**Hand-over after the visit: shoulder reducer**

The customer builds industrial robots. For the shoulder of an arm with about 1.5 m reach they need a cycloidal joint reducer that arrives closed and ready to bolt in. They will take 1,500 a year.

What they need:
- Ratio exactly 119:1, because the controller is set for it. Either direction of rotation will do.
- 1,000 N m rated at the output. Their servo motor gives 12 N m and runs up to 3,000 rpm. They will make whatever goes on its shaft to our drawing.
- At least 5,000 hours at rated torque and a mean output speed of 15 rpm, reversing all day.
- Backlash of 1.5 arc minutes at most at the output, with the input held.
- No more than 245 mm across, 145 mm long and 32 kg.

What it fits:
- Frame, at the motor end: a 170 mm H7 bore, 6 mm deep. Eight M8 bolts, evenly spaced on a 202 mm circle, go in from the arm side, through the unit. Two 8 mm dowels on that circle are reamed through at fitting. The motor's adapter closes this end.
- Arm: a flat face with a 70 mm centring boss, 14 mm long, and twelve M10 screws on a 115 mm circle. It sweeps over the frame bolts' heads and washers, and wants 2 mm of air there.
- Cables run outside, on a bracket with two M5 screws 57 mm apart along the axis.

It works in a dusty hall, in any attitude. No grease may reach the arm. Fresh grease is pumped in at the motor end, and the old must get out without opening the joint.

For our gearbox works, two limits matter: we have no machine that grinds contoured profiles or grooves, and our bored holes hold a position of 0.02 mm at best.

The designer's answer:

**Getting to exactly 119**

At 1,000 N m and 119:1 the motor must give 1,000 / 119 = 8.4 N m before losses. It has 12, so the unit may be as poor as 70% efficient. Top output speed is 3,000 / 119 = 25 rpm.

A single cycloid stage could do it with 120 ring pins. On a 168 mm circle they would stand 4.4 mm apart, and the eccentric shaft would turn 120 times per output turn relative to the output. At 15 rpm that is 1,800 rpm in bearings that already carry the heaviest load. I put a planetary stage in front, so that the eccentric turns only 30 times, or 450 rpm.

The split has to come out exact. Pinion, planets and ring gear have 21, 21 and 63 teeth, which gives 1 + 63/21 = 4. With the ring gear fixed in the housing, 29 lobes would give 4 × 29 = 116. With the ring gear on the output, the ratio is 4 × 30 − 1 = 119, reversed. A fixed ring gear could give 119 too, for instance with 24, 27 and 78 teeth and 28 lobes. But the eccentric shaft runs in the output carrier, so the main bearings and a cover's fit would then come between the ring gear and its planets. The ring gear goes on the output.

At module 0.9 the three planets stand on a 37.8 mm circle. Each mesh carries 8.4 N m / (3 × 9.45 mm) = 300 N, or 420 N at the motor's full torque. The customer cuts the 21-tooth pinion on the motor shaft. Chamfers of 1.2 mm on the planets' teeth lead it in.

**Two discs, and the load on their cams**

One disc would shake the joint. Two, half a turn apart, balance except for a small couple. Three discs in the same 34 mm, with 2 mm gaps, would be 10 mm thick and leave 8 mm for rollers that are now 14 mm long. Load per cam falls to 0.67, but capacity falls to about 0.65, and there are three roller sets to fail. A third disc of full thickness makes the unit 147 mm long, which is over the limit. Two discs of 16 mm it is.

Each disc passes 500 N m. With 2 mm of throw the cam feels 500 / 30 / 0.002 = 8.3 kN across the throw, and about 13 kN in all by estimate. A throw of 1.5 mm would raise the first figure to 11 kN; at 84 / 30 = 2.8 mm the lobes' path comes to cusps.

The cams are 60 mm across. Caged 8 mm rollers run directly on them and in the discs' 76 mm bores, because separate rings would take room that isn't there: only 2.5 mm of disc remains between that bore and the carrier pins' holes. With C = 72 kN, one set lasts (72/13)^(10/3) = 300 million turns, or 11,000 hours at 450 rpm, and the pair about 6,000.

**A carrier that opens again**

Twelve pins on a 102 mm circle take off the slow turn. The worst loaded carries 4 × 500 / (12 × 0.051) = 3.3 kN. Posts forged in one with the flange would save a fitted joint, but they are hard to harden and grind between their neighbours. I use separate pins of case-hardened 16MnCr5. They are pressed into the ring gear plate up to their heads. Their 12.5 mm feet fit the output flange like dowels, and M6 screws draw them onto the holes' floors. Heads and floors set the 34.2 mm between the halves. A foot bends with about 155 MPa, an estimate still to be tested.

Both halves are forged 42CrMo4 at 30 HRC. They run in two 71926 angular contact bearings, back to back, 59 mm apart between centres. A single bearing at one end would leave the other half of the carrier overhung beyond the discs. A ground shim sets 3 kN of preload. Two 32911 taper bearings carry the eccentric shaft, and ground spacers set theirs to 1.5 kN.

**Tight lobes without a profile grinder**

At the carrier pins' 51 mm radius, 0.01 mm is 0.67 arc minutes, so bored holes alone won't hold the backlash. I do three things.

- The ring pins stand in round holes, drilled, bored and reamed whole; only then does the lathe open them into the housing's 167 mm land. The mouth is 9.92 mm wide, so a 10 mm pin can't fall inward.
- The discs are 100Cr6, milled with 0.03 mm of stock a side on the lobes, quenched in a press, and lapped to size in a master pin ring and carrier.
- Ring pins, pin rollers and cam roller sets are sorted in classes, and each unit takes the largest that leave 0.002 mm of play at the mean of its gauged sizes.

The price is sorting, and some preload at the tightest pins, estimated at 4 to 7% of the rated torque as drag.

**Drum, grease and cables**

The housing is ductile iron, sand cast, since a solid blank would lose its whole middle to chips. A forged C45 plate closes each end, piloted in the bearing bore and clocked by a dowel. Four M8 screws a side hold the unit together until the frame's eight bolts clamp the stack. At 17 kN each and a friction of 0.12 these hold 8 × 17 × 0.12 × 0.101 = 1.65 kN m.

The output plate carries a 140 × 160 × 13 lip seal. The plate is 12 mm thick at the rim, and the 5 mm spigot gives the seal its depth. The lip runs at only 0.2 m/s, so I leave its land at 30 HRC. Old grease leaves by an M6 port beside the seal. At the motor end a 0.5 mm labyrinth is enough, because the adapter closes it.

The pinion fills the centre, so no cable or hose passes through. The bracket gets two blind M5 holes in the drum's side.

**Building it upside down**

Carrier pins go into the bare ring gear plate first, because they swell it. Then come the bearing cups, and the gauging of both bearing stacks. Shim, upper main bearing and the warmed housing follow, then the ring pins. The eccentric shaft goes in with its studs, upper disc and upper bearing, then that disc's pin rollers, the disc spacer, the second disc with its mark opposite, and its rollers. After the lower shaft bearing, the flange with its main bearing is drawn home by the M6 screws, and the output plate closes the end. The unit is turned over for the input plate and planets.

For service, the M8 jacking holes lift the plates. With the twelve M6 screws slackened a few turns, a push on the screws' heads drives the pins' feet out of the flange and opens the carrier.

**Check against the brief**

- Ratio: met, 119:1, reversed.
- Torque and motor: to be tested. The motor must give 8.4 N m before losses and has 12, but the efficiency and the pins' strength are estimates.
- Life: missed by the sum so far. The cam rollers alone come to about 6,000 hours against 5,000. With C estimated at 5 kN, each planet's needle cage lasts (5/0.6)^(10/3) = 1,170 million turns, or 14,500 hours at 1,350 rpm, and the three bring the whole to about 3,100. The planets need stronger bearings. The other bearings and the wear of the lapped lobes take from the life too, so the sum must be redone with all bearings, and then an endurance run must settle it.
- Backlash: to be tested. The gear teeth give 0.12 / 9.45 / 119 rad = 0.37 arc minutes, and I estimate just under 1 in all. Units above 1 are rejected.
- Size: met, 220 mm across and 129.2 mm long with the label.
- Mass: to be weighed. I budget 26 kg, but the pieces as drawn add up to nearer 29. Both are under 32.
- Volume: not shown. 1,500 units a year mean 3,000 lapped discs, and the hours for lapping and sorting have to be worked out.
- Frame, dowels, arm and bracket: met. The spigot with its label takes 5.2 of the 6 mm, and the arm's boss has 16 mm of depth.
- Air over the bolts: met, 12 − 8 − 1.6 = 2.4 mm.
- Grease and dust: a port is provided; tightness in every attitude is to be tested, and so is wear in dust, since the seal has no dust lip and its land is soft. The remedy is a type AS seal on a hardened land.

Weak spots still open: the 2.5 mm webs in the discs; 1.65 mm between the eccentric shaft's lightening holes and its bore; planet studs held by their press fit alone; and uneven load on the ring pins from the scatter of their seats. The stress in both thin walls, the studs' grip and the worst ring pin's load must be calculated before release. The brief gives no emergency-stop torque or tilting moment, so both need agreeing before the first test.

design.py (build123d, millimetres) builds the pieces and their assembly, and ends with product, the parts list, where each made piece names the folder of its shop programs. Its other words: bodies: what moves as one, the first standing still; joins: how the copies of a body hold; joints: a tree, each at 0 in the pose drawn; flexible: thin and springy; couples: gears, screws, belts and cables; order: each copy with the way it comes from, and how far; show: about six seconds of the product at work; stands: false if it is held, hung or bolted down; mounted: what a wall, door or bench holds; part_of: the larger machine; yearly: how many are made in a year; spec: the ratings, loads, sizes and flows of such a product; tolerances: datums, sizes and fits that matter, by piece. Part 1 of 2:

FILE: design.py
"""Cycloidal shoulder reducer with a planetary input stage, 119 : 1."""

from math import acos, cos, degrees, hypot, pi, radians, sin, tan

from build123d import *


# The motor's pinion drives three planets in a ring gear on the output carrier. Their studs turn the
# eccentric shaft, whose two cams roll two lobed discs round the ring pins; twelve sleeved pins take
# the discs' slow turn to the output flange. The pinion stays on the motor and is no part of the unit.
# At the rated torque a cam bears 13 kN, a shaft bearing 5 kN, a carrier pin 3.3 kN and a planet's stud 0.6 kN.

# Edges
BREAK, EDGE, LEAD = 0.3, 0.5, 1.0  # chamfers: broken edge, outer edge, lead-in
CORNER = 0.8  # radius in turned corners
DRILL_POINT, JIG_POINT = 140, 118  # of carbide drills, and of those in a jig
TAP_DRILL = {5: 4.2, 6: 5, 8: 6.8, 10: 8.5}
REAM_STOCK = 0.2  # on the diameter

# Drum
DRUM_D, HOUSING_H, PLATE_T = 220, 88, 12
SPIGOT_D, SPIGOT_H = 170, 5  # h6, centres the unit and the motor in the robot
SPIGOT_LEAD_W, SPIGOT_LEAD_H = 0.8, 1.4
RELIEF_W, RELIEF_RAMP, RELIEF_DEPTH = 0.7, 0.7, 0.3  # at the foot of a spigot or journal
OPENING_D = 120
BOLT_CIRCLE = 202
MOUNT_D, MOUNT_COUNT, MOUNT_START = 9, 8, 22.5  # for the robot's M8 bolts
SCREW_D, SCREW_PITCH, SCREW_L, SCREW_COUNT, SCREW_START = 8, 1.25, 20, 4, 45
SCREW_HEAD_D, SCREW_SOCKET, SCREW_CLEAR_D, SCREW_CBORE_D, SCREW_CBORE_H = 13, 6, 9, 14, 9
SCREW_THREAD_H, SCREW_DRILL_H = 20, 24  # the screws take thread lock and 20 N m
JACK_COUNT, JACK_START = 2, 90  # tapped M8, to lift a plate off
REAM_D, REAM_COUNT = 7.5, 2  # pilots for the robot's dowels
SIDE_D, SIDE_SPAN, SIDE_ANGLE = 5, 57, -90
SIDE_THREAD_H, SIDE_DRILL_H = 9, 12
LABEL_L, LABEL_W, LABEL_T, LABEL_Y = 71, 11, 0.2, 67.5
PILOT_H, PILOT_BORE, PILOT_PLAY = 2.3, 174, 0.01  # centres a plate in the main bearing's bore
DOWEL_D, DOWEL_L, DOWEL_SUNK = 6, 14, 9  # clocks a plate
UPPER_DOWEL_ANGLE, LOWER_DOWEL_ANGLE = 11.25, 33.75  # unlike, so that each plate fits its own end only
DOWEL_REAM_H, DOWEL_DRILL_H = 10, 11  # in the housing
DOWEL_HOLE_D, DOWEL_HOLE_H = 6.2, 6.5  # in the plate
ORING_D, ORING_CORD, ORING_GROOVE_W, ORING_GROOVE_H = 184, 2, 2.7, 1.5
SEAL_D, SEAL_OD, SEAL_W, SEAL_SHOULDER_D = 140, 160, 13, 150  # DIN 3760, in an output plate that repeats the input plate's rim
SEAL_FIT, SEAL_SUNK = 0.4, 0.3  # the rubber case's oversize
# Grease that is pumped in at the motor's end passes the discs and both main bearings, and leaves by a port beside the seal.
PORT_D, PORT_ANGLE, PORT_THREAD_H = 6, 190, 9  # in the output plate's rim; it also takes a DIN 71412 nipple
PORT_WAY_D, PORT_WAY_R, PORT_WAY_EDGE = 4, 84, 0.1  # the hole that leads to it
PLUG_L, PLUG_SOCKET, PLUG_SUNK = 6, 3, 0.5  # with thread sealant

# Bearings: bore, outside, width
MAIN_D, MAIN_OD, MAIN_W = 130, 180, 24  # 71926, back to back
MAIN_SHOULDER_D = 140
SHIM_D, SHIM_T = 131, 0.5  # ground to the gauged stack for 3 kN of preload, before the bearing goes on
SHAFT_D, SHAFT_OD, SHAFT_W = 55, 80, 17  # 32911, face to face
SHAFT_SHOULDER_D, CAGE_ROOM = 73, 4  # behind a cup
SEAT_FIT, CONE_FIT = 0.025, 0.015  # how tight a main bearing sits on its journal (m5) or a cup in its bore (N6), and a cone on the shaft
PIN_FIT, STUD_FIT = 0.03, 0.028  # oversize in a bored hole, and in a ground one (r6 in H6)

# Cycloid stage
RING_PINS, RING_CIRCLE, RING_PIN_D, RING_PIN_L = 30, 168, 10, 34.6
RING_BORE, RING_H = 167, 35  # the land of the housing that carries the pin seats
RING_PIN_PLAY = 0.002  # in its seat and at the lobes, which keep the true outline within 0.003
LOBES = RING_PINS - 1
THROW = 2
# Ring pins, pin rollers and cam roller sets are sorted in classes, 0.002 of play apart. Each unit takes the largest classes that leave
# the drawn plays at the mean of its gauged sizes, so that the tightest seats and pins run lightly preloaded.
# With the test pinion held, the output has 1 arcmin of backlash at most.
SEAT_ZONE, PIN_ZONE = 0.024, 0.02  # position of ring pin seats and carrier holes: the closest that boring holds, for want of a groove grinder
# The shop has no profile grinder: after a press quench, lobes and pin holes are lapped to size in a master pin ring and carrier
QUENCH_GROWTH = 0.00075  # of a disc's sizes, checked on the first disc of each melt
LOBE_STOCK, HOLE_STOCK = 0.03, 0.02  # a side, for lapping
DISC_T, DISC_GAP, DISC_FLOAT = 16, 2, 0.1
MARK_D, MARK_R = 3, 70  # timing mark
DISC_SPACER_D, DISC_SPACER_OD = 134, 157.6
CAM_D, CAM_ROLLER_D, CAM_ROLLER_L, CAM_ROLLERS = 60, 8, 14, 24
CAM_PLAY, CAM_FLOAT = 0.002, 0.2
THROW_ZONE = 0.008  # position of the cams from the journals
DISC_BORE = CAM_D + 2 * CAM_ROLLER_D
COLLAR_D, CAM_ROOT = 68, 0.4  # the collar between the cams; the radius in the relief beside each
# The cam spacers are ground to the gauged stack for 1.5 kN of preload, before the cones go on; a cone's back stands 2 proud of them, for a puller.
CAM_SPACER_OD, CAM_SPACER_T, CAM_SPACER_PLAY = 64, 3, 0.1

# Carrier
# The pins are pressed into the bare ring gear plate up to their heads. Their feet are fitted in the flange like dowels, and screws
# draw them down on the holes' floors: heads and floors space the two halves, and no press force passes through a bearing.
# To open the carrier, slacken the screws and push on their heads; the pins stay in the plate.
PINS, PIN_CIRCLE, PIN_HEAD_D, PIN_HEAD_H = 12, 102, 15, 5.5
PIN_D, PIN_FOOT_D, PIN_FOOT_H = 13, 12.5, 26  # a foot bends with 155 MPa at the rated torque
FOOT_FIT = 0.005  # k5 in H6, a transition fit
# The pressed pins swell the ring gear plate, so its cup goes in, and the bearing stacks are gauged, after them.
PIN_SWELL = 0.025  # off the diameters of its cup seat and pin circle
DISC_HOLE_D = 21
# Each disc has its own roller on each pin, and pushes it against the pin: the roller's wall sets the play, and its running clearance adds none.
# A roller thus runs 0.014 off its pin's axis; it is drawn on that axis
ROLLER_L, ROLLER_CLEARANCE, ROLLER_PLAY = 16.9, 0.028, 0.002
ROLLER_OD = DISC_HOLE_D - 2 * THROW + ROLLER_CLEARANCE - ROLLER_PLAY
TIE_D, TIE_PITCH, TIE_L, TIE_HEAD_D, TIE_SOCKET = 6, 1, 30, 10, 5  # class 12.9, with thread lock and 14 N m
TIE_CLEAR_D, TIE_CBORE_D, TIE_CBORE_H, TIE_THREAD_H, TIE_DRILL_H = 6.6, 11, 7, 14, 17
FLANGE_PROUD = 12  # beyond the plate's rim, so that the arm passes 2.4 over the heads and washers of the robot's M8 bolts
FLANGE_LEAD_W, FLANGE_LEAD_H, FLANGE_BLEND = 3.5, 6.5, 2  # to DIN 3760, for the seal's lip, which runs at 0.2 m/s on a plunge-ground land
ARM_HOLES, ARM_CIRCLE, ARM_D, ARM_PITCH, ARM_THREAD_H, ARM_DRILL_H = 12, 115, 10, 1.5, 15, 19  # for the arm
ARM_PILOT_D, ARM_PILOT_H = 70, 16  # H7
FLOOR_D, FLOOR_DEPTH = 119, 7  # the face under the pin heads, below the bolting face
FLOOR_STEP, FLOOR_GAP, FLOOR_ROOM_D = 1, 0.5, 144  # labyrinth under the input plate
BOSS_D, BOSS_H, BOSS_BORE, BOSS_BORE_H = 83, 11.5, 64, 5.5

# Planetary stage
MODULE, PRESSURE_ANGLE, DEDENDUM = 0.9, 20, 1.25
BACKLASH = 0.03  # off each tooth, the pinion's too, which lets the pinion stand 0.08 off centre
SUN_TEETH, PLANET_TEETH, PLANETS = 21, 21, 3
RING_TEETH = SUN_TEETH + 2 * PLANET_TEETH
RING_TIP_D, RING_FACE, PLANET_W = 55, 12.5, 12
PLANET_LEAD = 1.2  # chamfer on the teeth's ends, which leads the motor's pinion in
STUD_CIRCLE = MODULE * (SUN_TEETH + PLANET_TEETH)
STUD_START, STUD_D, STUD_PROUD, STUD_CENTRE_D = 35, 9, 4, 2
STUD_COLLAR_D, STUD_COLLAR_H, STUD_FOOT_H, STUD_HOLE_H, STUD_DRILL_H = 14.5, 1, 14, 16, 17
NEEDLE_OD, NEEDLE_W, NEEDLES, NEEDLE_PLAY = 12, 10, 12, 0.01  # K9x12x10
PLANET_FLOAT = 0.1
WASHER_D, WASHER_OD, WASHER_T = 9.2, 16, 1
CLIP_D, CLIP_OD, CLIP_T, CLIP_GROOVE_W = 7, 14, 0.9, 0.95  # E-ring with a flared mouth, in a groove to DIN 6799
CLIP_TURNS = (40, 205, 15)  # where each clip opens
SHAFT_BORE = 24
SHAFT_END_D = 54.6  # lets the upper cone slide to its seat
LIGHT_D, LIGHT_TURNS = 10.5, (40, 80)  # holes that cut the shaft's inertia, counted from each stud

RATIO = (1 + RING_TEETH // SUN_TEETH) * RING_PINS - 1  # 119, motor to output, reversed
RATED_TORQUE = 1000
MOTOR_TORQUE = 12
SHAFT_TORQUE = MOTOR_TORQUE * (1 + RING_TEETH / SUN_TEETH)

# Levels above the output face
Z_HOUSING = FLANGE_PROUD + PLATE_T
Z_INPUT_PLATE = Z_HOUSING + HOUSING_H
Z_FACE = Z_INPUT_PLATE + PLATE_T
Z_MID = Z_HOUSING + HOUSING_H / 2
Z_MAIN_LOW, Z_MAIN_HIGH = Z_MID - RING_H / 2 - MAIN_W, Z_MID + RING_H / 2
Z_DISC_LOW, Z_DISC_HIGH = Z_MID - DISC_GAP / 2 - DISC_T, Z_MID + DISC_GAP / 2
Z_FLANGE_TOP, Z_GEAR_PLATE = Z_DISC_LOW - DISC_FLOAT, Z_DISC_HIGH + DISC_T + DISC_FLOAT
Z_CAM_LOW, Z_CAM_HIGH = Z_DISC_LOW - CAM_FLOAT, Z_DISC_HIGH + DISC_T + CAM_FLOAT
Z_BEARING_LOW, Z_BEARING_HIGH = Z_CAM_LOW - CAM_SPACER_T - SHAFT_W, Z_CAM_HIGH + CAM_SPACER_T
Z_SHAFT, Z_POCKET = Z_BEARING_LOW, Z_BEARING_LOW - CAGE_ROOM
Z_PIN = Z_FLANGE_TOP - PIN_FOOT_H
Z_ROLLER_LOW, Z_ROLLER_HIGH = Z_DISC_LOW, Z_DISC_HIGH + DISC_T - ROLLER_L
Z_FLOOR = Z_FACE - FLOOR_DEPTH
Z_TEETH = Z_FLOOR + BOSS_H - BOSS_BORE_H - RING_FACE
Z_SHAFT_TOP = Z_TEETH - STUD_COLLAR_H
Z_PLANET = Z_TEETH + PLANET_FLOAT
Z_WASHER = Z_PLANET + PLANET_W + PLANET_FLOAT
Z_CLIP = Z_WASHER + WASHER_T

CHAMFER, FILLET = "chamfer", "fillet"
ON_BASE = (Align.CENTER, Align.CENTER, Align.MIN)
HANGING = (Align.CENTER, Align.CENTER, Align.MAX)


def polar(radius, angle):
    return radius * cos(radians(angle)), radius * sin(radians(angle))


def circle_of(diameter, count, start=0):
    return [polar(diameter / 2, start + 360 * k / count) for k in range(count)]


MOUNT_AT = circle_of(BOLT_CIRCLE, MOUNT_COUNT, MOUNT_START)
SCREW_AT = circle_of(BOLT_CIRCLE, SCREW_COUNT, SCREW_START)
JACK_AT = circle_of(BOLT_CIRCLE, JACK_COUNT, JACK_START)
REAM_AT = circle_of(BOLT_CIRCLE, REAM_COUNT)
UPPER_DOWEL_AT, LOWER_DOWEL_AT = polar(BOLT_CIRCLE / 2, UPPER_DOWEL_ANGLE), polar(BOLT_CIRCLE / 2, LOWER_DOWEL_ANGLE)
RING_PIN_AT = circle_of(RING_CIRCLE, RING_PINS)
PIN_AT = circle_of(PIN_CIRCLE, PINS)
ARM_AT = circle_of(ARM_CIRCLE, ARM_HOLES, 180 / PINS)
STUD_ANGLES = [STUD_START + 360 * k / PLANETS for k in range(PLANETS)]
STUD_AT = [polar(STUD_CIRCLE / 2, angle) for angle in STUD_ANGLES]
LIGHT_AT = [polar(STUD_CIRCLE / 2, angle + turn) for angle in STUD_ANGLES for turn in LIGHT_TURNS]
SIDE_LEVELS = (HOUSING_H - SIDE_SPAN) / 2, (HOUSING_H + SIDE_SPAN) / 2


def half_section(corners):
    """The sketch of a turned piece, from corners (radius, z) or (radius, z, CHAMFER or FILLET, size)."""
    with BuildSketch(Plane.XZ) as section:
        Polygon(*[corner[:2] for corner in corners], align=None)
        for r, z, kind, size in [corner for corner in corners if len(corner) == 4]:
            vertex = section.vertices().sort_by_distance((r, z, 0))[0]
            if kind == CHAMFER:
                chamfer(vertex, size)
            else:
                fillet(vertex, size)
    return section.sketch


def ring_section(bore, outside, height, edge):
    return [(bore / 2, 0, CHAMFER, edge), (outside / 2, 0, CHAMFER, edge), (outside / 2, height, CHAMFER, edge), (bore / 2, height, CHAMFER, edge)]


def on_top(z, places):
    """Where holes go down into a face that looks up."""
    return Locations(*[(x, y, z) for x, y in places])


def on_underside(z, places):
    """Where holes go up into a face that looks down."""
    return Locations(*[Location((x, y, z), (180, 0, 0)) for x, y in places])


def on_rim(angle, z):
    """Where a hole goes into the drum's outside, toward the axis."""
    return Plane((*polar(DRUM_D / 2, angle), z), z_dir=(*polar(1, angle), 0))


def point_height(diameter, angle=DRILL_POINT):
    return diameter / 2 / tan(radians(angle / 2))


def hole_section(diameter, depth, edge, core=None, core_depth=None, point=DRILL_POINT):
    """A hole below z = 0 with a chamfered mouth. With a core it ends in a drill point, at core_depth if it goes on at that size."""
    mouth = [(0, 0), (diameter / 2 + edge, 0), (diameter / 2, -edge), (diameter / 2, -depth)]
    if core is None:
        return [*mouth, (0, -depth)]
    step = [(core / 2, -depth), (core / 2, -core_depth)] if core_depth else []
    return [*mouth, *step, (0, -(core_depth or depth) - point_height(core, point))]


def hole(*sizes):
    with BuildPart() as cutter:
        revolve(half_section(hole_section(*sizes)), Axis.Z)
    return cutter.part


def flank(teeth, thickness, inner_r, outer_r):
    """Points (radius, angle from the tooth's middle) on an involute, for a tooth so thick on its pitch circle."""
    pitch_r, alpha = MODULE * teeth / 2, radians(PRESSURE_ANGLE)
    base_r = pitch_r * cos(alpha)
    start = max(inner_r, base_r)
    radii = [start + (outer_r - start) * (k / 5) ** 1.5 for k in range(6)]
    rolls = [acos(base_r / r) for r in radii]
    return [(r, degrees(thickness / 2 / pitch_r + tan(alpha) - alpha - tan(roll) + roll)) for r, roll in zip(radii, rolls)]


def gear_outline(teeth, thickness, inner_r, outer_r, start=0):
    """The sketch of a spur gear, or of the room inside a ring gear, with a tooth at the angle start."""
    side, pitch = flank(teeth, thickness, inner_r, outer_r), 360 / teeth
    foot = side[0][1]
    with BuildSketch() as outline:
        with BuildLine():
            for middle in [start + k * pitch for k in range(teeth)]:
                for hand in (-1, 1):
                    Spline(*[polar(r, middle + hand * angle) for r, angle in side])
                    if side[0][0] > inner_r:
                        Line(polar(inner_r, middle + hand * foot), polar(side[0][0], middle + hand * foot))
                ThreePointArc(*[polar(outer_r, middle + hand * side[-1][1]) for hand in (-1, 0, 1)])
                ThreePointArc(*[polar(inner_r, middle + angle) for angle in (foot, pitch / 2, pitch - foot)])
        make_face()
    return outline.sketch


def lobe_point(lobe):
    """A point of the disc's outline, a shortened epicycloid less the pin's radius; lobe counts from a valley on +x."""
    t = 2 * pi * lobe / LOBES
    x = RING_CIRCLE / 2 * cos(t) - THROW * cos(RING_PINS * t)
    y = RING_CIRCLE / 2 * sin(t) - THROW * sin(RING_PINS * t)
    nx = RING_CIRCLE / 2 * cos(t) - THROW * RING_PINS * cos(RING_PINS * t)
    ny = RING_CIRCLE / 2 * sin(t) - THROW * RING_PINS * sin(RING_PINS * t)
    inward = RING_PIN_D / 2 / hypot(nx, ny)
    return x - inward * nx, y - inward * ny


def lobe_steps(count):
    """Places from one crest to the next, closer together in the tight valley."""
    return [k / count - 0.5 + 0.7 * sin(2 * pi * k / count) / (2 * pi) for k in range(count + 1)]


# ---------------------------------------------------------------- fixed link

BEARING_BORE_H = (HOUSING_H - RING_H) / 2
HOUSING_SECTION = [
    (MAIN_OD / 2, 0, CHAMFER, EDGE),
    (DRUM_D / 2, 0, CHAMFER, EDGE),
    (DRUM_D / 2, HOUSING_H, CHAMFER, EDGE),
    (MAIN_OD / 2, HOUSING_H, CHAMFER, EDGE),
    (MAIN_OD / 2, HOUSING_H - BEARING_BORE_H, FILLET, CORNER),
    (RING_BORE / 2, HOUSING_H - BEARING_BORE_H),
    (RING_BORE / 2, BEARING_BORE_H),
    (MAIN_OD / 2, BEARING_BORE_H, FILLET, CORNER),
]
ORING_GROOVE_R = (ORING_D + ORING_CORD) / 2


def make_pin_housing():
    with BuildPart() as housing:
        revolve(half_section(HOUSING_SECTION), Axis.Z)
        with on_top(HOUSING_H, RING_PIN_AT):
            Hole(RING_PIN_D / 2)
        with on_top(HOUSING_H, MOUNT_AT):
            Hole(MOUNT_D / 2)
        with on_top(HOUSING_H, REAM_AT):
            Hole(REAM_D / 2)
        for face, z, dowel_at in ((on_top, HOUSING_H, UPPER_DOWEL_AT), (on_underside, 0, LOWER_DOWEL_AT)):
            with face(z, SCREW_AT):
                add(hole(SCREW_D, SCREW_THREAD_H, BREAK, TAP_DRILL[SCREW_D], SCREW_DRILL_H), mode=Mode.SUBTRACT)
            with face(z, [dowel_at]):
                add(hole(DOWEL_D, DOWEL_REAM_H, BREAK, DOWEL_D - REAM_STOCK, DOWEL_DRILL_H), mode=Mode.SUBTRACT)
        with BuildSketch(Plane.XY, Plane.XY.offset(HOUSING_H - ORING_GROOVE_H)):
            Circle(ORING_GROOVE_R + ORING_GROOVE_W / 2)
            Circle(ORING_GROOVE_R - ORING_GROOVE_W / 2, mode=Mode.SUBTRACT)
        extrude(amount=ORING_GROOVE_H, mode=Mode.SUBTRACT)
        with Locations(*[on_rim(SIDE_ANGLE, z) for z in SIDE_LEVELS]):
            add(hole(SIDE_D, SIDE_THREAD_H, BREAK, TAP_DRILL[SIDE_D], SIDE_DRILL_H), mode=Mode.SUBTRACT)
    return housing.part


# Both plates: z = 0 is the face that lies on the housing, and the spigot points to +z.
PLATE_TOP = PLATE_T + SPIGOT_H
PILOT_R = (MAIN_OD - PILOT_PLAY) / 2
PLATE_RIM = [
    (PILOT_BORE / 2, 0, FILLET, CORNER),
    (PILOT_BORE / 2, -PILOT_H, CHAMFER, BREAK),
    (PILOT_R, -PILOT_H, CHAMFER, BREAK),
    (PILOT_R, 0, FILLET, CORNER / 2),
    (DRUM_D / 2, 0, CHAMFER, EDGE),
    (DRUM_D / 2, PLATE_T, CHAMFER, EDGE),
    (SPIGOT_D / 2 - RELIEF_DEPTH, PLATE_T, FILLET, CORNER / 2),
    (SPIGOT_D / 2 - RELIEF_DEPTH, PLATE_T + RELIEF_W),
    (SPIGOT_D / 2, PLATE_T + RELIEF_W + RELIEF_RAMP),
    (SPIGOT_D / 2, PLATE_TOP - SPIGOT_LEAD_H),
    (SPIGOT_D / 2 - SPIGOT_LEAD_W, PLATE_TOP),
]
FLOOR_ROOM_H = PLATE_T - FLOOR_DEPTH - FLOOR_STEP + FLOOR_GAP
INPUT_PLATE_SECTION = [
    *PLATE_RIM,
    (OPENING_D / 2, PLATE_TOP, CHAMFER, EDGE),
    (OPENING_D / 2, FLOOR_ROOM_H, CHAMFER, BREAK),
    (FLOOR_ROOM_D / 2, FLOOR_ROOM_H, FILLET, CORNER),
    (FLOOR_ROOM_D / 2, 0, CHAMFER, EDGE),
]
SEAL_SEAT = PLATE_TOP - SEAL_SUNK - SEAL_W
OUTPUT_PLATE_SECTION = [
    *PLATE_RIM,
    (SEAL_OD / 2, PLATE_TOP, CHAMFER, LEAD),
    (SEAL_OD / 2, SEAL_SEAT, FILLET, CORNER),
    (SEAL_SHOULDER_D / 2, SEAL_SEAT, CHAMFER, BREAK),
    (SEAL_SHOULDER_D / 2, 0, CHAMFER, EDGE),
]
OUTPUT_DOWEL_AT = polar(BOLT_CIRCLE / 2, -LOWER_DOWEL_ANGLE)  # the output plate lies turned over
PORT_WAY_AT, PORT_LEVEL, PORT_DRILL_H = polar(PORT_WAY_R, -PORT_ANGLE), PLATE_T / 2, DRUM_D / 2 - PORT_WAY_R


def end_plate(section, dowel_at):
    with BuildPart() as plate:
        revolve(half_section(section), Axis.Z)
        with on_top(PLATE_T, MOUNT_AT):
            add(hole(MOUNT_D, PLATE_T, EDGE), mode=Mode.SUBTRACT)
        with on_top(PLATE_T, SCREW_AT):
            add(hole(SCREW_CBORE_D, SCREW_CBORE_H, BREAK), mode=Mode.SUBTRACT)
            Hole(SCREW_CLEAR_D / 2)
        with on_top(PLATE_T, JACK_AT):
            add(hole(SCREW_D, PLATE_T, EDGE), mode=Mode.SUBTRACT)
        with on_top(PLATE_T, REAM_AT):
            Hole(REAM_D / 2)
        with on_underside(0, [dowel_at]):
            add(hole(DOWEL_HOLE_D, DOWEL_HOLE_H, BREAK, DOWEL_HOLE_D), mode=Mode.SUBTRACT)
    return plate.part


def make_input_plate():
    return end_plate(INPUT_PLATE_SECTION, UPPER_DOWEL_AT)


def make_output_plate():
    with BuildPart() as plate:
        add(end_plate(OUTPUT_PLATE_SECTION, OUTPUT_DOWEL_AT))
        with Locations(on_rim(-PORT_ANGLE, PORT_LEVEL)):
            add(hole(PORT_D, PORT_THREAD_H, BREAK, TAP_DRILL[PORT_D], PORT_DRILL_H, JIG_POINT), mode=Mode.SUBTRACT)
        with on_underside(0, [PORT_WAY_AT]):
            add(hole(PORT_WAY_D, PORT_LEVEL, PORT_WAY_EDGE, PORT_WAY_D, None, JIG_POINT), mode=Mode.SUBTRACT)
    return plate.part


RING_PIN_R = (RING_PIN_D - RING_PIN_PLAY) / 2
RING_PIN_SECTION = [(0, 0), (RING_PIN_R, 0, FILLET, CORNER), (RING_PIN_R, RING_PIN_L, FILLET, CORNER), (0, RING_PIN_L)]


def make_ring_pin():
    with BuildPart() as pin:
        revolve(half_section(RING_PIN_SECTION), Axis.Z)
    return pin.part


def flat_ring(bore, outside, thickness):
    with BuildPart() as ring:
        with BuildSketch():
            Circle(outside / 2)
            Circle(bore / 2, mode=Mode.SUBTRACT)
        extrude(amount=thickness)
    return ring.part


def make_disc_spacer():
    return flat_ring(DISC_SPACER_D, DISC_SPACER_OD, DISC_GAP)


# ---------------------------------------------------------------- output carrier

MAIN_JOURNAL_R, CUP_SEAT_R = (MAIN_D + SEAT_FIT) / 2, (SHAFT_OD - SEAT_FIT) / 2
OUTPUT_FLANGE_SECTION = [
    (0, ARM_PILOT_H),
    (ARM_PILOT_D / 2, ARM_PILOT_H, FILLET, CORNER),
    (ARM_PILOT_D / 2, 0, CHAMFER, LEAD),
    (SEAL_D / 2 - FLANGE_LEAD_W, 0),
    (SEAL_D / 2, FLANGE_LEAD_H, FILLET, FLANGE_BLEND),
    (SEAL_D / 2, Z_MAIN_LOW, CHAMFER, EDGE),
    (MAIN_JOURNAL_R, Z_MAIN_LOW, FILLET, CORNER),
    (MAIN_JOURNAL_R, Z_FLANGE_TOP, CHAMFER, LEAD),
    (CUP_SEAT_R, Z_FLANGE_TOP, CHAMFER, EDGE),
    (CUP_SEAT_R, Z_BEARING_LOW, FILLET, CORNER / 2),
    (SHAFT_SHOULDER_D / 2, Z_BEARING_LOW, CHAMFER, BREAK),
    (SHAFT_SHOULDER_D / 2, Z_POCKET, FILLET, CORNER),
    (0, Z_POCKET),
]


def make_output_flange():
    with BuildPart() as flange:
        revolve(half_section(OUTPUT_FLANGE_SECTION), Axis.Z)
        with on_top(Z_FLANGE_TOP, PIN_AT):
            add(hole(PIN_FOOT_D, PIN_FOOT_H, EDGE), mode=Mode.SUBTRACT)
        with on_underside(0, PIN_AT):
            add(hole(TIE_CBORE_D, TIE_CBORE_H, BREAK), mode=Mode.SUBTRACT)
            Hole(TIE_CLEAR_D / 2)
        with on_underside(0, ARM_AT):
            add(hole(ARM_D, ARM_THREAD_H, BREAK, TAP_DRILL[ARM_D], ARM_DRILL_H), mode=Mode.SUBTRACT)
    return flange.part


# The ring gear plate: z = 0 is the face toward the discs.
GEAR_SHOULDER = Z_MAIN_HIGH + MAIN_W + SHIM_T - Z_GEAR_PLATE
GEAR_FLOOR = Z_FLOOR - Z_GEAR_PLATE
GEAR_TOP = GEAR_FLOOR + BOSS_H
GEAR_TEETH = Z_TEETH - Z_GEAR_PLATE
GEAR_SEAT = Z_BEARING_HIGH + SHAFT_W - Z_GEAR_PLATE
GEAR_CUP_R = CUP_SEAT_R - PIN_SWELL / 2
GEAR_PIN_AT = circle_of(PIN_CIRCLE - PIN_SWELL, PINS)
RING_GEAR_PLATE_SECTION = [
    (GEAR_CUP_R, 0, CHAMFER, EDGE),
    (MAIN_JOURNAL_R, 0, CHAMFER, LEAD),
    (MAIN_JOURNAL_R, GEAR_SHOULDER, FILLET, CORNER / 2),
    (MAIN_SHOULDER_D / 2, GEAR_SHOULDER, CHAMFER, BREAK),
    (MAIN_SHOULDER_D / 2, GEAR_FLOOR - FLOOR_STEP, CHAMFER, EDGE),
    (FLOOR_D / 2, GEAR_FLOOR - FLOOR_STEP, FILLET, CORNER / 2),
    (FLOOR_D / 2, GEAR_FLOOR, CHAMFER, BREAK),
    (BOSS_D / 2, GEAR_FLOOR, FILLET, CORNER),
    (BOSS_D / 2, GEAR_TOP, CHAMFER, EDGE),
    (BOSS_BORE / 2, GEAR_TOP, CHAMFER, EDGE),
    (BOSS_BORE / 2, GEAR_TEETH + RING_FACE, FILLET, CORNER / 2),
    (RING_TIP_D / 2, GEAR_TEETH + RING_FACE, CHAMFER, BREAK),
    (RING_TIP_D / 2, GEAR_TEETH),
    (SHAFT_SHOULDER_D / 2, GEAR_TEETH, FILLET, CORNER),
    (SHAFT_SHOULDER_D / 2, GEAR_SEAT, CHAMFER, BREAK),
    (GEAR_CUP_R, GEAR_SEAT, FILLET, CORNER / 2),
]
RING_GAP = pi * MODULE / 2 + BACKLASH
RING_ROOT_R = MODULE * (RING_TEETH / 2 + DEDENDUM)
BROACH_CORE_R = RING_TIP_D / 2 - 0.1  # the gaps begin inside the turned tip circle


def make_ring_gear_plate():
    with BuildPart() as plate:
        revolve(half_section(RING_GEAR_PLATE_SECTION), Axis.Z)
        gaps = gear_outline(RING_TEETH, RING_GAP, BROACH_CORE_R, RING_ROOT_R, STUD_START)
        extrude(gaps, amount=GEAR_TOP, dir=(0, 0, 1), mode=Mode.SUBTRACT)
        with on_top(GEAR_FLOOR, GEAR_PIN_AT):
            add(hole(PIN_D, GEAR_FLOOR, BREAK), mode=Mode.SUBTRACT)
    return plate.part


# The pins bottom in the flange, so their length under the head sets the room for the discs.
PIN_NECK = Z_FLOOR - Z_PIN
PIN_SEAT = Z_GEAR_PLATE - Z_PIN
PIN_FOOT_R, PIN_JOURNAL_R, PIN_SEAT_R = (PIN_FOOT_D + FOOT_FIT) / 2, (PIN_D - ROLLER_CLEARANCE) / 2, (PIN_D + PIN_FIT) / 2
CARRIER_PIN_SECTION = [
    (0, 0),
    (PIN_FOOT_R, 0, CHAMFER, LEAD),
    (PIN_FOOT_R, PIN_FOOT_H),
    (PIN_JOURNAL_R, PIN_FOOT_H + LEAD),
    (PIN_JOURNAL_R, PIN_SEAT),
    (PIN_SEAT_R, PIN_SEAT + LEAD),
    (PIN_SEAT_R, PIN_NECK, FILLET, BREAK),
    (PIN_HEAD_D / 2, PIN_NECK),
    (PIN_HEAD_D / 2, PIN_NECK + PIN_HEAD_H, CHAMFER, EDGE),
    (0, PIN_NECK + PIN_HEAD_H),
]


def make_carrier_pin():
    with BuildPart() as pin:
        revolve(half_section(CARRIER_PIN_SECTION), Axis.Z)
        with on_underside(0, [(0, 0)]):
            add(hole(TIE_D, TIE_THREAD_H, BREAK, TAP_DRILL[TIE_D], TIE_DRILL_H), mode=Mode.SUBTRACT)
    return pin.part


PIN_ROLLER_SECTION = ring_section(PIN_D, ROLLER_OD, ROLLER_L, EDGE)


def make_pin_roller():
    with BuildPart() as roller:
        revolve(half_section(PIN_ROLLER_SECTION), Axis.Z)
    return roller.part


def make_preload_shim():
    return flat_ring(SHIM_D, MAIN_SHOULDER_D, SHIM_T)


# ---------------------------------------------------------------- discs and eccentric shaft


def make_cycloid_disc():
    with BuildPart() as disc:
        with BuildSketch():
            with BuildLine():
                for lobe in range(LOBES):
                    Spline(*[lobe_point(lobe + step) for step in lobe_steps(24)])
            make_face()
        extrude(amount=DISC_T)
        with on_top(DISC_T, [(0, 0)]):
            Hole(DISC_BORE / 2)
        chamfer(disc.edges().filter_by(GeomType.CIRCLE), EDGE)
        with on_top(DISC_T, PIN_AT):
            add(hole(DISC_HOLE_D, DISC_T, EDGE), mode=Mode.SUBTRACT)
        with on_top(DISC_T, [(MARK_R, 0)]):
            Cone(0, MARK_D / 2, MARK_D / 2, align=HANGING, mode=Mode.SUBTRACT)
    return disc.part


# The eccentric shaft: z = 0 is its lower end; the lower cam stands out to +x.
SHAFT_L = Z_SHAFT_TOP - Z_SHAFT
CAM_R, CAM_W = (CAM_D - CAM_PLAY) / 2, DISC_T + 2 * CAM_FLOAT
CAM_FROM, CAM_TO = Z_CAM_LOW - Z_SHAFT, Z_CAM_HIGH - Z_SHAFT
CAMS = [(THROW, CAM_FROM), (-THROW, CAM_TO - CAM_W)]
JOURNAL_R = (SHAFT_D + CONE_FIT) / 2
CAM_CORE_R = JOURNAL_R + BREAK / 2  # what lies inside both cams
JOURNAL_TO = Z_BEARING_HIGH + SHAFT_W - Z_SHAFT
ECCENTRIC_SHAFT_SECTION = [
    (SHAFT_BORE / 2, 0, CHAMFER, BREAK),
    (JOURNAL_R, 0, CHAMFER, LEAD),
    (JOURNAL_R, CAM_FROM - RELIEF_W - RELIEF_RAMP),
    (JOURNAL_R - RELIEF_DEPTH, CAM_FROM - RELIEF_W),
    (JOURNAL_R - RELIEF_DEPTH, CAM_FROM, FILLET, CAM_ROOT),
    (CAM_CORE_R, CAM_FROM),
    (CAM_CORE_R, CAM_FROM + CAM_W),
    (COLLAR_D / 2, CAM_FROM + CAM_W),
    (COLLAR_D / 2, CAM_TO - CAM_W),
    (CAM_CORE_R, CAM_TO - CAM_W),
    (CAM_CORE_R, CAM_TO),
    (JOURNAL_R - RELIEF_DEPTH, CAM_TO, FILLET, CAM_ROOT),
    (JOURNAL_R - RELIEF_DEPTH, CAM_TO + RELIEF_W),
    (JOURNAL_R, CAM_TO + RELIEF_W + RELIEF_RAMP),
    (JOURNAL_R, JOURNAL_TO + EDGE),
    (SHAFT_END_D / 2, JOURNAL_TO + LEAD),
    (SHAFT_END_D / 2, SHAFT_L, CHAMFER, EDGE),
    (SHAFT_BORE / 2, SHAFT_L, CHAMFER, BREAK),
]


def cam_edges(shaft):
    return shaft.edges().filter_by(GeomType.CIRCLE).filter_by(lambda edge: abs(edge.radius - CAM_R) < 0.001)


def make_eccentric_shaft():
    with BuildPart() as shaft:
        revolve(half_section(ECCENTRIC_SHAFT_SECTION), Axis.Z)
        for x, z in CAMS:
            with BuildSketch(Plane.XY.offset(z)):
                with Locations((x, 0)):
                    Circle(CAM_R)
                Circle(SHAFT_BORE / 2, mode=Mode.SUBTRACT)
            extrude(amount=CAM_W)
        rims = cam_edges(shaft).sort_by(Axis.Z)
        chamfer([rims[0], rims[-1]], BREAK)
        fillet(cam_edges(shaft).sort_by(Axis.Z)[1:-1], CORNER)
        with on_top(SHAFT_L, LIGHT_AT):
            add(hole(LIGHT_D, SHAFT_L, EDGE), mode=Mode.SUBTRACT)
        with on_top(SHAFT_L, STUD_AT):
            add(hole(STUD_D, STUD_HOLE_H, EDGE, STUD_D - REAM_STOCK, STUD_DRILL_H), mode=Mode.SUBTRACT)
    return shaft.part


CAM_SPACER_R = (SHAFT_D + CAM_SPACER_PLAY) / 2
CAM_SPACER_SECTION = ring_section(2 * CAM_SPACER_R, CAM_SPACER_OD, CAM_SPACER_T, BREAK)


def make_cam_spacer():
    with BuildPart() as spacer:
        revolve(half_section(CAM_SPACER_SECTION), Axis.Z)
    return spacer.part


# ---------------------------------------------------------------- planets

PLANET_TIP_R, PLANET_ROOT_R = MODULE * (PLANET_TEETH / 2 + 1), MODULE * (PLANET_TEETH / 2 - DEDENDUM)
PLANET_SECTION = [
    (NEEDLE_OD / 2, 0, CHAMFER, BREAK),
    (PLANET_TIP_R, 0, CHAMFER, PLANET_LEAD),
    (PLANET_TIP_R, PLANET_W, CHAMFER, PLANET_LEAD),
    (NEEDLE_OD / 2, PLANET_W, CHAMFER, BREAK),
]


def make_planet():
    with BuildPart() as planet:
        revolve(half_section(PLANET_SECTION), Axis.Z)
        teeth = gear_outline(PLANET_TEETH, pi * MODULE / 2 - BACKLASH, PLANET_ROOT_R, PLANET_TIP_R + 0.1)
        extrude(teeth, amount=PLANET_W, dir=(0, 0, 1), mode=Mode.INTERSECT)
    return planet.part


# The stud: z = 0 is the collar's underside.
STUD_TOP, STUD_GROOVE = Z_FACE + STUD_PROUD - Z_SHAFT_TOP, Z_CLIP - Z_SHAFT_TOP
STUD_R, STUD_FOOT_R = (STUD_D - NEEDLE_PLAY) / 2, (STUD_D + STUD_FIT) / 2
PLANET_STUD_SECTION = [
    (0, -STUD_FOOT_H),
    (STUD_FOOT_R, -STUD_FOOT_H, CHAMFER, EDGE),
    (STUD_FOOT_R, 0, FILLET, CORNER / 2),
    (STUD_COLLAR_D / 2, 0),
    (STUD_COLLAR_D / 2, STUD_COLLAR_H),
    (STUD_R, STUD_COLLAR_H, FILLET, CORNER / 2),
    (STUD_R, STUD_TOP, CHAMFER, BREAK),
    (0, STUD_TOP),
]
STUD_CENTRE_H = STUD_CENTRE_D / 2 / tan(radians(30))


def make_planet_stud():
    with BuildPart() as stud:
        revolve(half_section(PLANET_STUD_SECTION), Axis.Z)
        with BuildSketch(Plane.XY.offset(STUD_GROOVE)):
            Circle(STUD_D)
            Circle(CLIP_D / 2, mode=Mode.SUBTRACT)
        extrude(amount=CLIP_GROOVE_W, mode=Mode.SUBTRACT)
        with on_top(STUD_TOP, [(0, 0)]):
            Cone(0, STUD_CENTRE_D / 2, STUD_CENTRE_H, align=HANGING, mode=Mode.SUBTRACT)
    return stud.part


def make_thrust_washer():
    return flat_ring(WASHER_D, WASHER_OD, WASHER_T)


# ---------------------------------------------------------------- bought parts

MAIN_BALL_D, MAIN_BALLS, MAIN_RING_T, MAIN_RELIEF_D = 15, 26, 7, 169.6
MAIN_PITCH_R = (MAIN_D + MAIN_OD) / 4
CUP_W, CUP_BORE, CUP_ANGLE, CONE_RIB_D = 14, 69.5, 11.65, 68
TAPER_ROLLER_D, TAPER_ROLLER_L, TAPER_ROLLERS = 5.2, 11, 30


def make_main_bearing_inner():
    """The inner ring, with the balls and their cage."""
    with BuildPart() as ring:
        revolve(half_section(ring_section(MAIN_D, MAIN_D + 2 * MAIN_RING_T, MAIN_W, LEAD)), Axis.Z)
        with Locations((0, 0, MAIN_W / 2)):
            with PolarLocations(MAIN_PITCH_R, MAIN_BALLS):
                Sphere(MAIN_BALL_D / 2)
        with BuildSketch(Plane.XY.offset(MAIN_W / 2 - MAIN_BALL_D / 5)):
            Circle(MAIN_PITCH_R + MAIN_BALL_D / 10)
            Circle(MAIN_PITCH_R - MAIN_BALL_D / 10, mode=Mode.SUBTRACT)
        extrude(amount=2 * MAIN_BALL_D / 5)
    return ring.part


def make_main_bearing_outer():
    """Its high shoulder, which takes the thrust, is at z = 0; the other is relieved."""
    with BuildPart() as ring:
        revolve(half_section(ring_section(MAIN_OD - 2 * MAIN_RING_T, MAIN_OD, MAIN_W, LEAD)), Axis.Z)
        with Locations((0, 0, MAIN_W / 2)):
            Torus(MAIN_PITCH_R, MAIN_BALL_D / 2 + 0.02, mode=Mode.SUBTRACT)
        with on_top(MAIN_W, [(0, 0)]):
            add(hole(MAIN_RELIEF_D, MAIN_W / 2, EDGE), mode=Mode.SUBTRACT)
    return ring.part


def cup_race(z, inward=0):
    """The radius of the cup's raceway at a height above the cone's back, or of a cone so far inside it."""
    return CUP_BORE / 2 + (SHAFT_W - z) * tan(radians(CUP_ANGLE)) - inward / cos(radians(CUP_ANGLE))


def make_shaft_bearing_inner():
    """The cone with its rollers; its back is at z = 0."""
    rib, sunk = SHAFT_W - CUP_W, TAPER_ROLLER_D - 0.2
    middle = rib + 0.55 * TAPER_ROLLER_L
    back = [(SHAFT_D / 2, 0, CHAMFER, LEAD), (CONE_RIB_D / 2, 0, CHAMFER, BREAK), (CONE_RIB_D / 2, rib)]
    race = [(cup_race(z, sunk), z) for z in (rib, SHAFT_W)]
    with BuildPart() as cone:
        revolve(half_section([*back, *race, (SHAFT_D / 2, SHAFT_W, CHAMFER, BREAK)]), Axis.Z)
        with Locations((0, 0, middle)):
            with PolarLocations(cup_race(middle, TAPER_ROLLER_D / 2 + 0.02), TAPER_ROLLERS):
                Cylinder(TAPER_ROLLER_D / 2, TAPER_ROLLER_L, rotation=(0, -CUP_ANGLE, 0))
    return cone.part


def make_shaft_bearing_outer():
    front = SHAFT_W - CUP_W
    with BuildPart() as cup:
        revolve(half_section([(cup_race(front), front), (SHAFT_OD / 2, front, CHAMFER, BREAK), (SHAFT_OD / 2, SHAFT_W, CHAMFER, LEAD), (CUP_BORE / 2, SHAFT_W)]), Axis.Z)
    return cup.part


def roller_cage(bore, outside, width, length, rollers):
    """Rollers in a cage, which run directly on the shaft and in the bore."""
    pitch_r, roller_d = (bore + outside) / 4, (outside - bore) / 2
    with BuildPart() as cage:
        with BuildSketch():
            Circle(pitch_r + 0.4 * roller_d)
            Circle(pitch_r - 0.4 * roller_d, mode=Mode.SUBTRACT)
        extrude(amount=width)
        with Locations((0, 0, width / 2)):
            with PolarLocations(pitch_r, rollers):
                Cylinder(roller_d / 2, length)
    return cage.part


def make_cam_roller_set():
    return roller_cage(CAM_D, DISC_BORE, DISC_T, CAM_ROLLER_L, CAM_ROLLERS)


def make_needle_cage():
    return roller_cage(STUD_D, NEEDLE_OD, NEEDLE_W, NEEDLE_W - 2, NEEDLES)


def cap_screw(diameter, length, head_d, socket, pitch):
    """ISO 4762."""
    with BuildPart() as screw:
        shank = [(0, -length), (diameter / 2, -length, CHAMFER, pitch / 2), (diameter / 2, 0)]
        head = [(head_d / 2, 0), (head_d / 2, diameter, CHAMFER, diameter / 10), (0, diameter)]
        revolve(half_section(shank + head), Axis.Z)
        with BuildSketch(Plane.XY.offset(diameter)):
            RegularPolygon(socket / 2, 6, major_radius=False)
        extrude(amount=-0.55 * diameter, mode=Mode.SUBTRACT)
    return screw.part


def make_plate_screw():
    return cap_screw(SCREW_D, SCREW_L, SCREW_HEAD_D, SCREW_SOCKET, SCREW_PITCH)


def make_carrier_screw():
    return cap_screw(TIE_D, TIE_L, TIE_HEAD_D, TIE_SOCKET, TIE_PITCH)


def make_grease_plug():
    """ISO 4026."""
    with BuildPart() as plug:
        Cylinder(PORT_D / 2, PLUG_L, align=HANGING)
        chamfer(plug.edges().sort_by(Axis.Z)[0], PORT_D / 10)
        with BuildSketch():
            RegularPolygon(PLUG_SOCKET / 2, 6, major_radius=False)
        extrude(amount=-0.4 * PLUG_L, mode=Mode.SUBTRACT)
    return plug.part


def make_dowel():
    with BuildPart() as dowel:
        Cylinder(DOWEL_D / 2, DOWEL_L, align=ON_BASE)
        chamfer(dowel.edges().filter_by(GeomType.CIRCLE), DOWEL_D / 10)
    return dowel.part

def make_retaining_clip():
    """Opens toward +x."""
    mouth, bow_d, tab = 5.84, 10.2, 3.2
    with BuildPart() as clip:
        with BuildSketch():
            Circle(CLIP_OD / 2)
            Circle(bow_d / 2, mode=Mode.SUBTRACT)
            with PolarLocations((CLIP_D + bow_d) / 4, 3, 55, 375):
                Rectangle(tab, tab)
            Circle(CLIP_D / 2, mode=Mode.SUBTRACT)
            Polygon((0, -mouth / 2), (3, -mouth / 2), (5, -5.5), (8, -5.5), (8, 5.5), (5, 5.5), (3, mouth / 2), (0, mouth / 2), align=None, mode=Mode.SUBTRACT)
        extrude(amount=CLIP_T)
    return clip.part


def make_o_ring():
    with BuildPart() as ring:
        Torus(ORING_GROOVE_R, ORING_CORD / 2)
    return ring.part


def make_lip_seal():
    """Its back is at z = 0, and the lip points to the grease."""
    r, outer, wall = SEAL_D / 2, (SEAL_OD + SEAL_FIT) / 2, 2
    case = [(r + 1, 0), (outer, 0, CHAMFER, EDGE), (outer, SEAL_W, CHAMFER, LEAD), (outer - wall, SEAL_W), (outer - wall, wall)]
    lip = [(r + 3.5, wall), (r + 2.8, 7), (r + 4, 9), (r + 4, 11), (r + 1.5, 11), (r - 0.1, 9.3), (r - 0.1, 8.7), (r + 1.3, 6)]
    with BuildPart() as seal:
        revolve(half_section(case + lip), Axis.Z)
    return seal.part


def make_label():
    with BuildPart() as label:
        Box(LABEL_L, LABEL_W, LABEL_T, align=ON_BASE)
    return label.part


if __name__ == "__main__":
    ring_pin, carrier_pin, pin_roller = make_ring_pin(), make_carrier_pin(), make_pin_roller()
    disc, cam_spacer, cam_roller_set = make_cycloid_disc(), make_cam_spacer(), make_cam_roller_set()
    planet, stud, washer, needle_cage, retaining_clip = make_planet(), make_planet_stud(), make_thrust_washer(), make_needle_cage(), make_retaining_clip()
    main_inner, main_outer = make_main_bearing_inner(), make_main_bearing_outer()
    shaft_inner, shaft_outer = make_shaft_bearing_inner(), make_shaft_bearing_outer()
    plate_screw, carrier_screw, dowel, o_ring = make_plate_screw(), make_carrier_screw(), make_dowel(), make_o_ring()
    over = (180, 0, 0)
    oring_sunk = ORING_GROOVE_H / 2
    face_to_face = Location((0, 0, Z_BEARING_LOW + SHAFT_W), over), Location((0, 0, Z_BEARING_HIGH))

    assembly = Compound(children=[
        Location((0, 0, Z_HOUSING)) * make_pin_housing(),  # Pin housing-1
        Location((0, 0, Z_INPUT_PLATE)) * make_input_plate(),  # Input plate-1
        Location((0, 0, Z_HOUSING), over) * make_output_plate(),  # Output plate-1
        *[Location((x, y, Z_FACE - SCREW_CBORE_H)) * plate_screw for x, y in SCREW_AT],  # Plate screw
        *[Location((x, y, FLANGE_PROUD + SCREW_CBORE_H), over) * plate_screw for x, y in SCREW_AT],  # Plate screw
        Location((*LOWER_DOWEL_AT, Z_HOUSING + DOWEL_SUNK - DOWEL_L)) * dowel,  # Dowel-1
        Location((*UPPER_DOWEL_AT, Z_INPUT_PLATE - DOWEL_SUNK)) * dowel,  # Dowel-2
        *[Location((0, 0, z)) * o_ring for z in (Z_HOUSING + oring_sunk, Z_INPUT_PLATE - oring_sunk)],  # O-ring
        Location((0, 0, Z_HOUSING - SEAL_SEAT - SEAL_W)) * make_lip_seal(),  # Lip seal-1
        Location(on_rim(PORT_ANGLE, Z_HOUSING - PORT_LEVEL).offset(-PLUG_SUNK)) * make_grease_plug(),  # Grease plug-1
        Location((0, LABEL_Y, Z_FACE + SPIGOT_H)) * make_label(),  # Label-1
        *[Location((x, y, Z_MID - RING_PIN_L / 2)) * ring_pin for x, y in RING_PIN_AT],  # Ring pin
        Location((0, 0, Z_MID - DISC_GAP / 2)) * make_disc_spacer(),  # Disc spacer-1
        Location((0, 0, Z_MAIN_LOW + MAIN_W), over) * main_outer,  # Main bearing outer-1
        Location((0, 0, Z_MAIN_HIGH)) * main_outer,  # Main bearing outer-2
        *[Location((0, 0, z)) * main_inner for z in (Z_MAIN_LOW, Z_MAIN_HIGH)],  # Main bearing inner
        Location((0, 0, 0)) * make_output_flange(),  # Output flange-1
        Location((0, 0, Z_GEAR_PLATE)) * make_ring_gear_plate(),  # Ring gear plate-1
        Location((0, 0, Z_MAIN_HIGH + MAIN_W)) * make_preload_shim(),  # Preload shim-1
        *[Location((x, y, Z_PIN)) * carrier_pin for x, y in PIN_AT],  # Carrier pin
        *[Location((x, y, z)) * pin_roller for z in (Z_ROLLER_LOW, Z_ROLLER_HIGH) for x, y in PIN_AT],  # Pin roller
        *[Location((x, y, TIE_CBORE_H), over) * carrier_screw for x, y in PIN_AT],  # Carrier screw
        *[place * shaft_outer for place in face_to_face],  # Shaft bearing outer
        *[place * shaft_inner for place in face_to_face],  # Shaft bearing inner
        Location((0, 0, Z_SHAFT)) * make_eccentric_shaft(),  # Eccentric shaft-1
        *[Location((0, 0, z)) * cam_spacer for z in (Z_CAM_LOW - CAM_SPACER_T, Z_CAM_HIGH)],  # Cam spacer
        Location((THROW, 0, Z_DISC_LOW)) * cam_roller_set,  # Cam roller set-1
        Location((-THROW, 0, Z_DISC_HIGH)) * cam_roller_set,  # Cam roller set-2
        Location((THROW, 0, Z_DISC_LOW)) * disc,  # Cycloid disc-1
        Location((-THROW, 0, Z_DISC_HIGH), (0, 0, 180)) * disc,  # Cycloid disc-2
        *[Location((x, y, Z_SHAFT_TOP)) * stud for x, y in STUD_AT],  # Planet stud
        *[Location((x, y, Z_PLANET + (PLANET_W - NEEDLE_W) / 2)) * needle_cage for x, y in STUD_AT],  # Needle cage
        *[Location((x, y, Z_PLANET), (0, 0, turn)) * planet for (x, y), turn in zip(STUD_AT, STUD_ANGLES)],  # Planet
        *[Location((x, y, Z_WASHER)) * washer for x, y in STUD_AT],  # Thrust washer
        *[Location((x, y, Z_CLIP), (0, 0, turn)) * retaining_clip for (x, y), turn in zip(STUD_AT, CLIP_TURNS)],  # Retaining clip
    ])


def copies(name, count, first=1):
    return [f"{name}-{k}" for k in range(first, first + count)]


UP, DOWN = [0, 0, 1], [0, 0, -1]
MAIN_BEARING = "angular contact ball bearing 71926, 130x180x24"
SHAFT_BEARING = "tapered roller bearing 32911, 55x80x17"
AS_HARDENED = "#6f6b65 steel"  # the grey skin of faces that stay unground
EACH_PLANET = range(1, PLANETS + 1)
SHOULDER_MID_R, BETWEEN_PINS = (MAIN_D + MAIN_SHOULDER_D) / 4, polar(PIN_CIRCLE / 2, 180 / PINS)
PLATE_DATUMS = [[DRUM_D / 2 - 2, 0, 0], [PILOT_R, 0, -PILOT_H / 2]]
PLATE_FITS = [{"at": [PILOT_R, 0, -PILOT_H / 2], "size": "h5"}, {"at": [SPIGOT_D / 2, 0, PLATE_T + SPIGOT_H / 2], "size": "h6", "position": 0.01}]

product = {
    "name": f"Cycloidal robot joint reducer with planetary input stage, {RATIO}:1",
    "yearly": 1500,
    "part_of": "industrial robot, shoulder joint",
    "stands": False,
    "mounted": ["Input plate-1"],  # the robot's eight bolts clamp both plates and the housing
    "pieces": {
        "Pin housing": {"folder": "pin_housing", "material": "ductile iron", "finish": "cast iron"},
        "Input plate": {"folder": "input_plate", "material": "steel C45", "finish": "steel"},
        "Output plate": {"folder": "output_plate", "material": "steel C45", "finish": "steel"},
        "Ring pin": {"folder": "ring_pin", "material": "bearing steel 100Cr6", "finish": "steel"},
        "Disc spacer": {"folder": "disc_spacer", "material": "spring steel", "finish": "steel"},
        "Output flange": {"folder": "output_flange", "material": "alloy steel 42CrMo4", "finish": "steel"},
        "Ring gear plate": {"folder": "ring_gear_plate", "material": "alloy steel 42CrMo4", "finish": "steel"},
        "Carrier pin": {"folder": "carrier_pin", "material": "case-hardening steel 16MnCr5", "finish": AS_HARDENED},
        "Pin roller": {"folder": "pin_roller", "material": "bearing steel 100Cr6", "finish": "steel"},
        "Preload shim": {"folder": "preload_shim", "material": "spring steel", "finish": "steel"},
        "Cycloid disc": {"folder": "cycloid_disc", "material": "bearing steel 100Cr6", "finish": "steel"},
        "Eccentric shaft": {"folder": "eccentric_shaft", "material": "case-hardening steel 16MnCr5", "finish": AS_HARDENED},
        "Cam spacer": {"folder": "cam_spacer", "material": "bearing steel 100Cr6", "finish": "steel"},
        "Planet": {"folder": "planet", "material": "case-hardening steel 16MnCr5", "finish": "blackened steel"},
        "Planet stud": {"folder": "planet_stud", "material": "case-hardening steel 16MnCr5", "finish": AS_HARDENED},
        "Thrust washer": {"folder": "thrust_washer", "material": "spring steel", "finish": "steel"},
        "Main bearing inner": {"bought": MAIN_BEARING, "material": "steel", "finish": "steel", "grams": 950},
        "Main bearing outer": {"bought": MAIN_BEARING, "material": "steel", "finish": "steel", "grams": 600},
        "Shaft bearing inner": {"bought": SHAFT_BEARING, "material": "steel", "finish": "steel", "grams": 185},
        "Shaft bearing outer": {"bought": SHAFT_BEARING, "material": "steel", "finish": "steel", "grams": 95},
        "Cam roller set": {"bought": f"cylindrical roller bearing without rings, roller and cage assembly {CAM_D}x{DISC_BORE}x{DISC_T}", "material": "steel", "finish": "steel", "grams": 155},
        "Needle cage": {"bought": "needle roller bearing without rings K9x12x10", "material": "steel", "finish": "steel", "grams": 2},
        "Plate screw": {"bought": f"ISO4762 M{SCREW_D}x{SCREW_L}", "finish": "blackened steel"},
        "Carrier screw": {"bought": f"ISO4762 M{TIE_D}x{TIE_L}", "finish": "blackened steel"},
        "Grease plug": {"bought": f"ISO4026 M{PORT_D}x{PLUG_L}", "finish": "blackened steel"},
        "Dowel": {"bought": f"ISO2338 {DOWEL_D}x{DOWEL_L}"},
        "Retaining clip": {"bought": "E-ring 7x14x0.9", "material": "spring steel", "finish": "steel", "grams": 0.5, "flexible": True},
        "O-ring": {"bought": f"ORING {ORING_D}x{ORING_CORD}", "material": "rubber NBR"},
        "Lip seal": {"bought": "radial shaft seal DIN 3760 A 140x160x13 NBR", "material": "rubber NBR", "finish": "black rubber", "grams": 85},
        "Label": {"bought": "self-adhesive polyester type label 71x11", "material": "PET", "finish": "#dcdcc0 plastic", "grams": 0.2},
    },
    # Ring pins, pin rollers, roller sets, needle cages, washers and the disc spacer turn freely; each is listed with what carries it
    "bodies": {
        "housing": ["Pin housing-1"],
        "carrier": [
            "Output flange-1", "Ring gear plate-1", "Preload shim-1", *copies("Main bearing inner", 2), *copies("Shaft bearing outer", 2),
            *copies("Carrier pin", PINS), *copies("Pin roller", 2 * PINS), *copies("Carrier screw", PINS),
        ],
        "eccentric shaft": [
            "Eccentric shaft-1", *copies("Shaft bearing inner", 2), *copies("Cam spacer", 2), *copies("Cam roller set", 2),
            *[f"{name}-{k}" for k in EACH_PLANET for name in ("Planet stud", "Needle cage", "Thrust washer", "Retaining clip")],
        ],
        "lower disc": ["Cycloid disc-1"],
        "upper disc": ["Cycloid disc-2"],
        **{f"planet {k}": [f"Planet-{k}"] for k in EACH_PLANET},
    },
    "joins": [
        *[[pin, "Ring gear plate-1", "press"] for pin in copies("Carrier pin", PINS)],
        *[[stud, "Eccentric shaft-1", "press"] for stud in copies("Planet stud", PLANETS)],
        *[[ring, "Eccentric shaft-1", "press"] for ring in copies("Shaft bearing inner", 2)],
        ["Shaft bearing outer-1", "Output flange-1", "press"],
        ["Shaft bearing outer-2", "Ring gear plate-1", "press"],
        *[[f"Retaining clip-{k}", f"Planet stud-{k}", "snap"] for k in EACH_PLANET],
        *[[dowel, "Pin housing-1", "press"] for dowel in copies("Dowel", 2)],
        ["Main bearing inner-1", "Output flange-1", "press"],
        ["Main bearing inner-2", "Ring gear plate-1", "press"],
        ["Lip seal-1", "Output plate-1", "press"],
        ["Label-1", "Input plate-1", "glue"],
    ],
    "joints": [
        {"name": "Output", "type": "hinge", "on": "housing", "moves": "carrier", "at": [0, 0, Z_MID], "axis": UP},
        {"name": "eccentric", "type": "hinge", "on": "carrier", "moves": "eccentric shaft", "at": [0, 0, Z_MID], "axis": UP},
        {"name": "lower cam", "type": "hinge", "on": "eccentric shaft", "moves": "lower disc", "at": [THROW, 0, Z_DISC_LOW + DISC_T / 2], "axis": UP},
        {"name": "upper cam", "type": "hinge", "on": "eccentric shaft", "moves": "upper disc", "at": [-THROW, 0, Z_DISC_HIGH + DISC_T / 2], "axis": UP},
        *[{"name": f"planet {k}", "type": "hinge", "on": "eccentric shaft", "moves": f"planet {k}", "at": [*at, Z_PLANET + PLANET_W / 2], "axis": UP} for k, at in zip(EACH_PLANET, STUD_AT)],
    ],
    # Against the carrier, the shaft turns 30 times for each turn of the output, and the motor's pinion 120 times.
    # A disc meshes with all ring pins and drives all pin rollers; one of each is named
    "couples": [
        *[{"follows": f"planet {k}", "drive": "eccentric", "ratio": -RING_TEETH / PLANET_TEETH, "between": [f"Planet-{k}", "Ring gear plate-1"]} for k in EACH_PLANET],
        {"follows": "lower cam", "drive": "eccentric", "ratio": -1, "between": ["Cycloid disc-1", "Pin roller-4"]},
        {"follows": "upper cam", "drive": "eccentric", "ratio": -1, "between": ["Cycloid disc-2", "Pin roller-16"]},
        {"follows": "output", "drive": "lower cam", "ratio": 1 / RING_PINS, "between": ["Cycloid disc-1", "Ring pin-1"]},
    ],
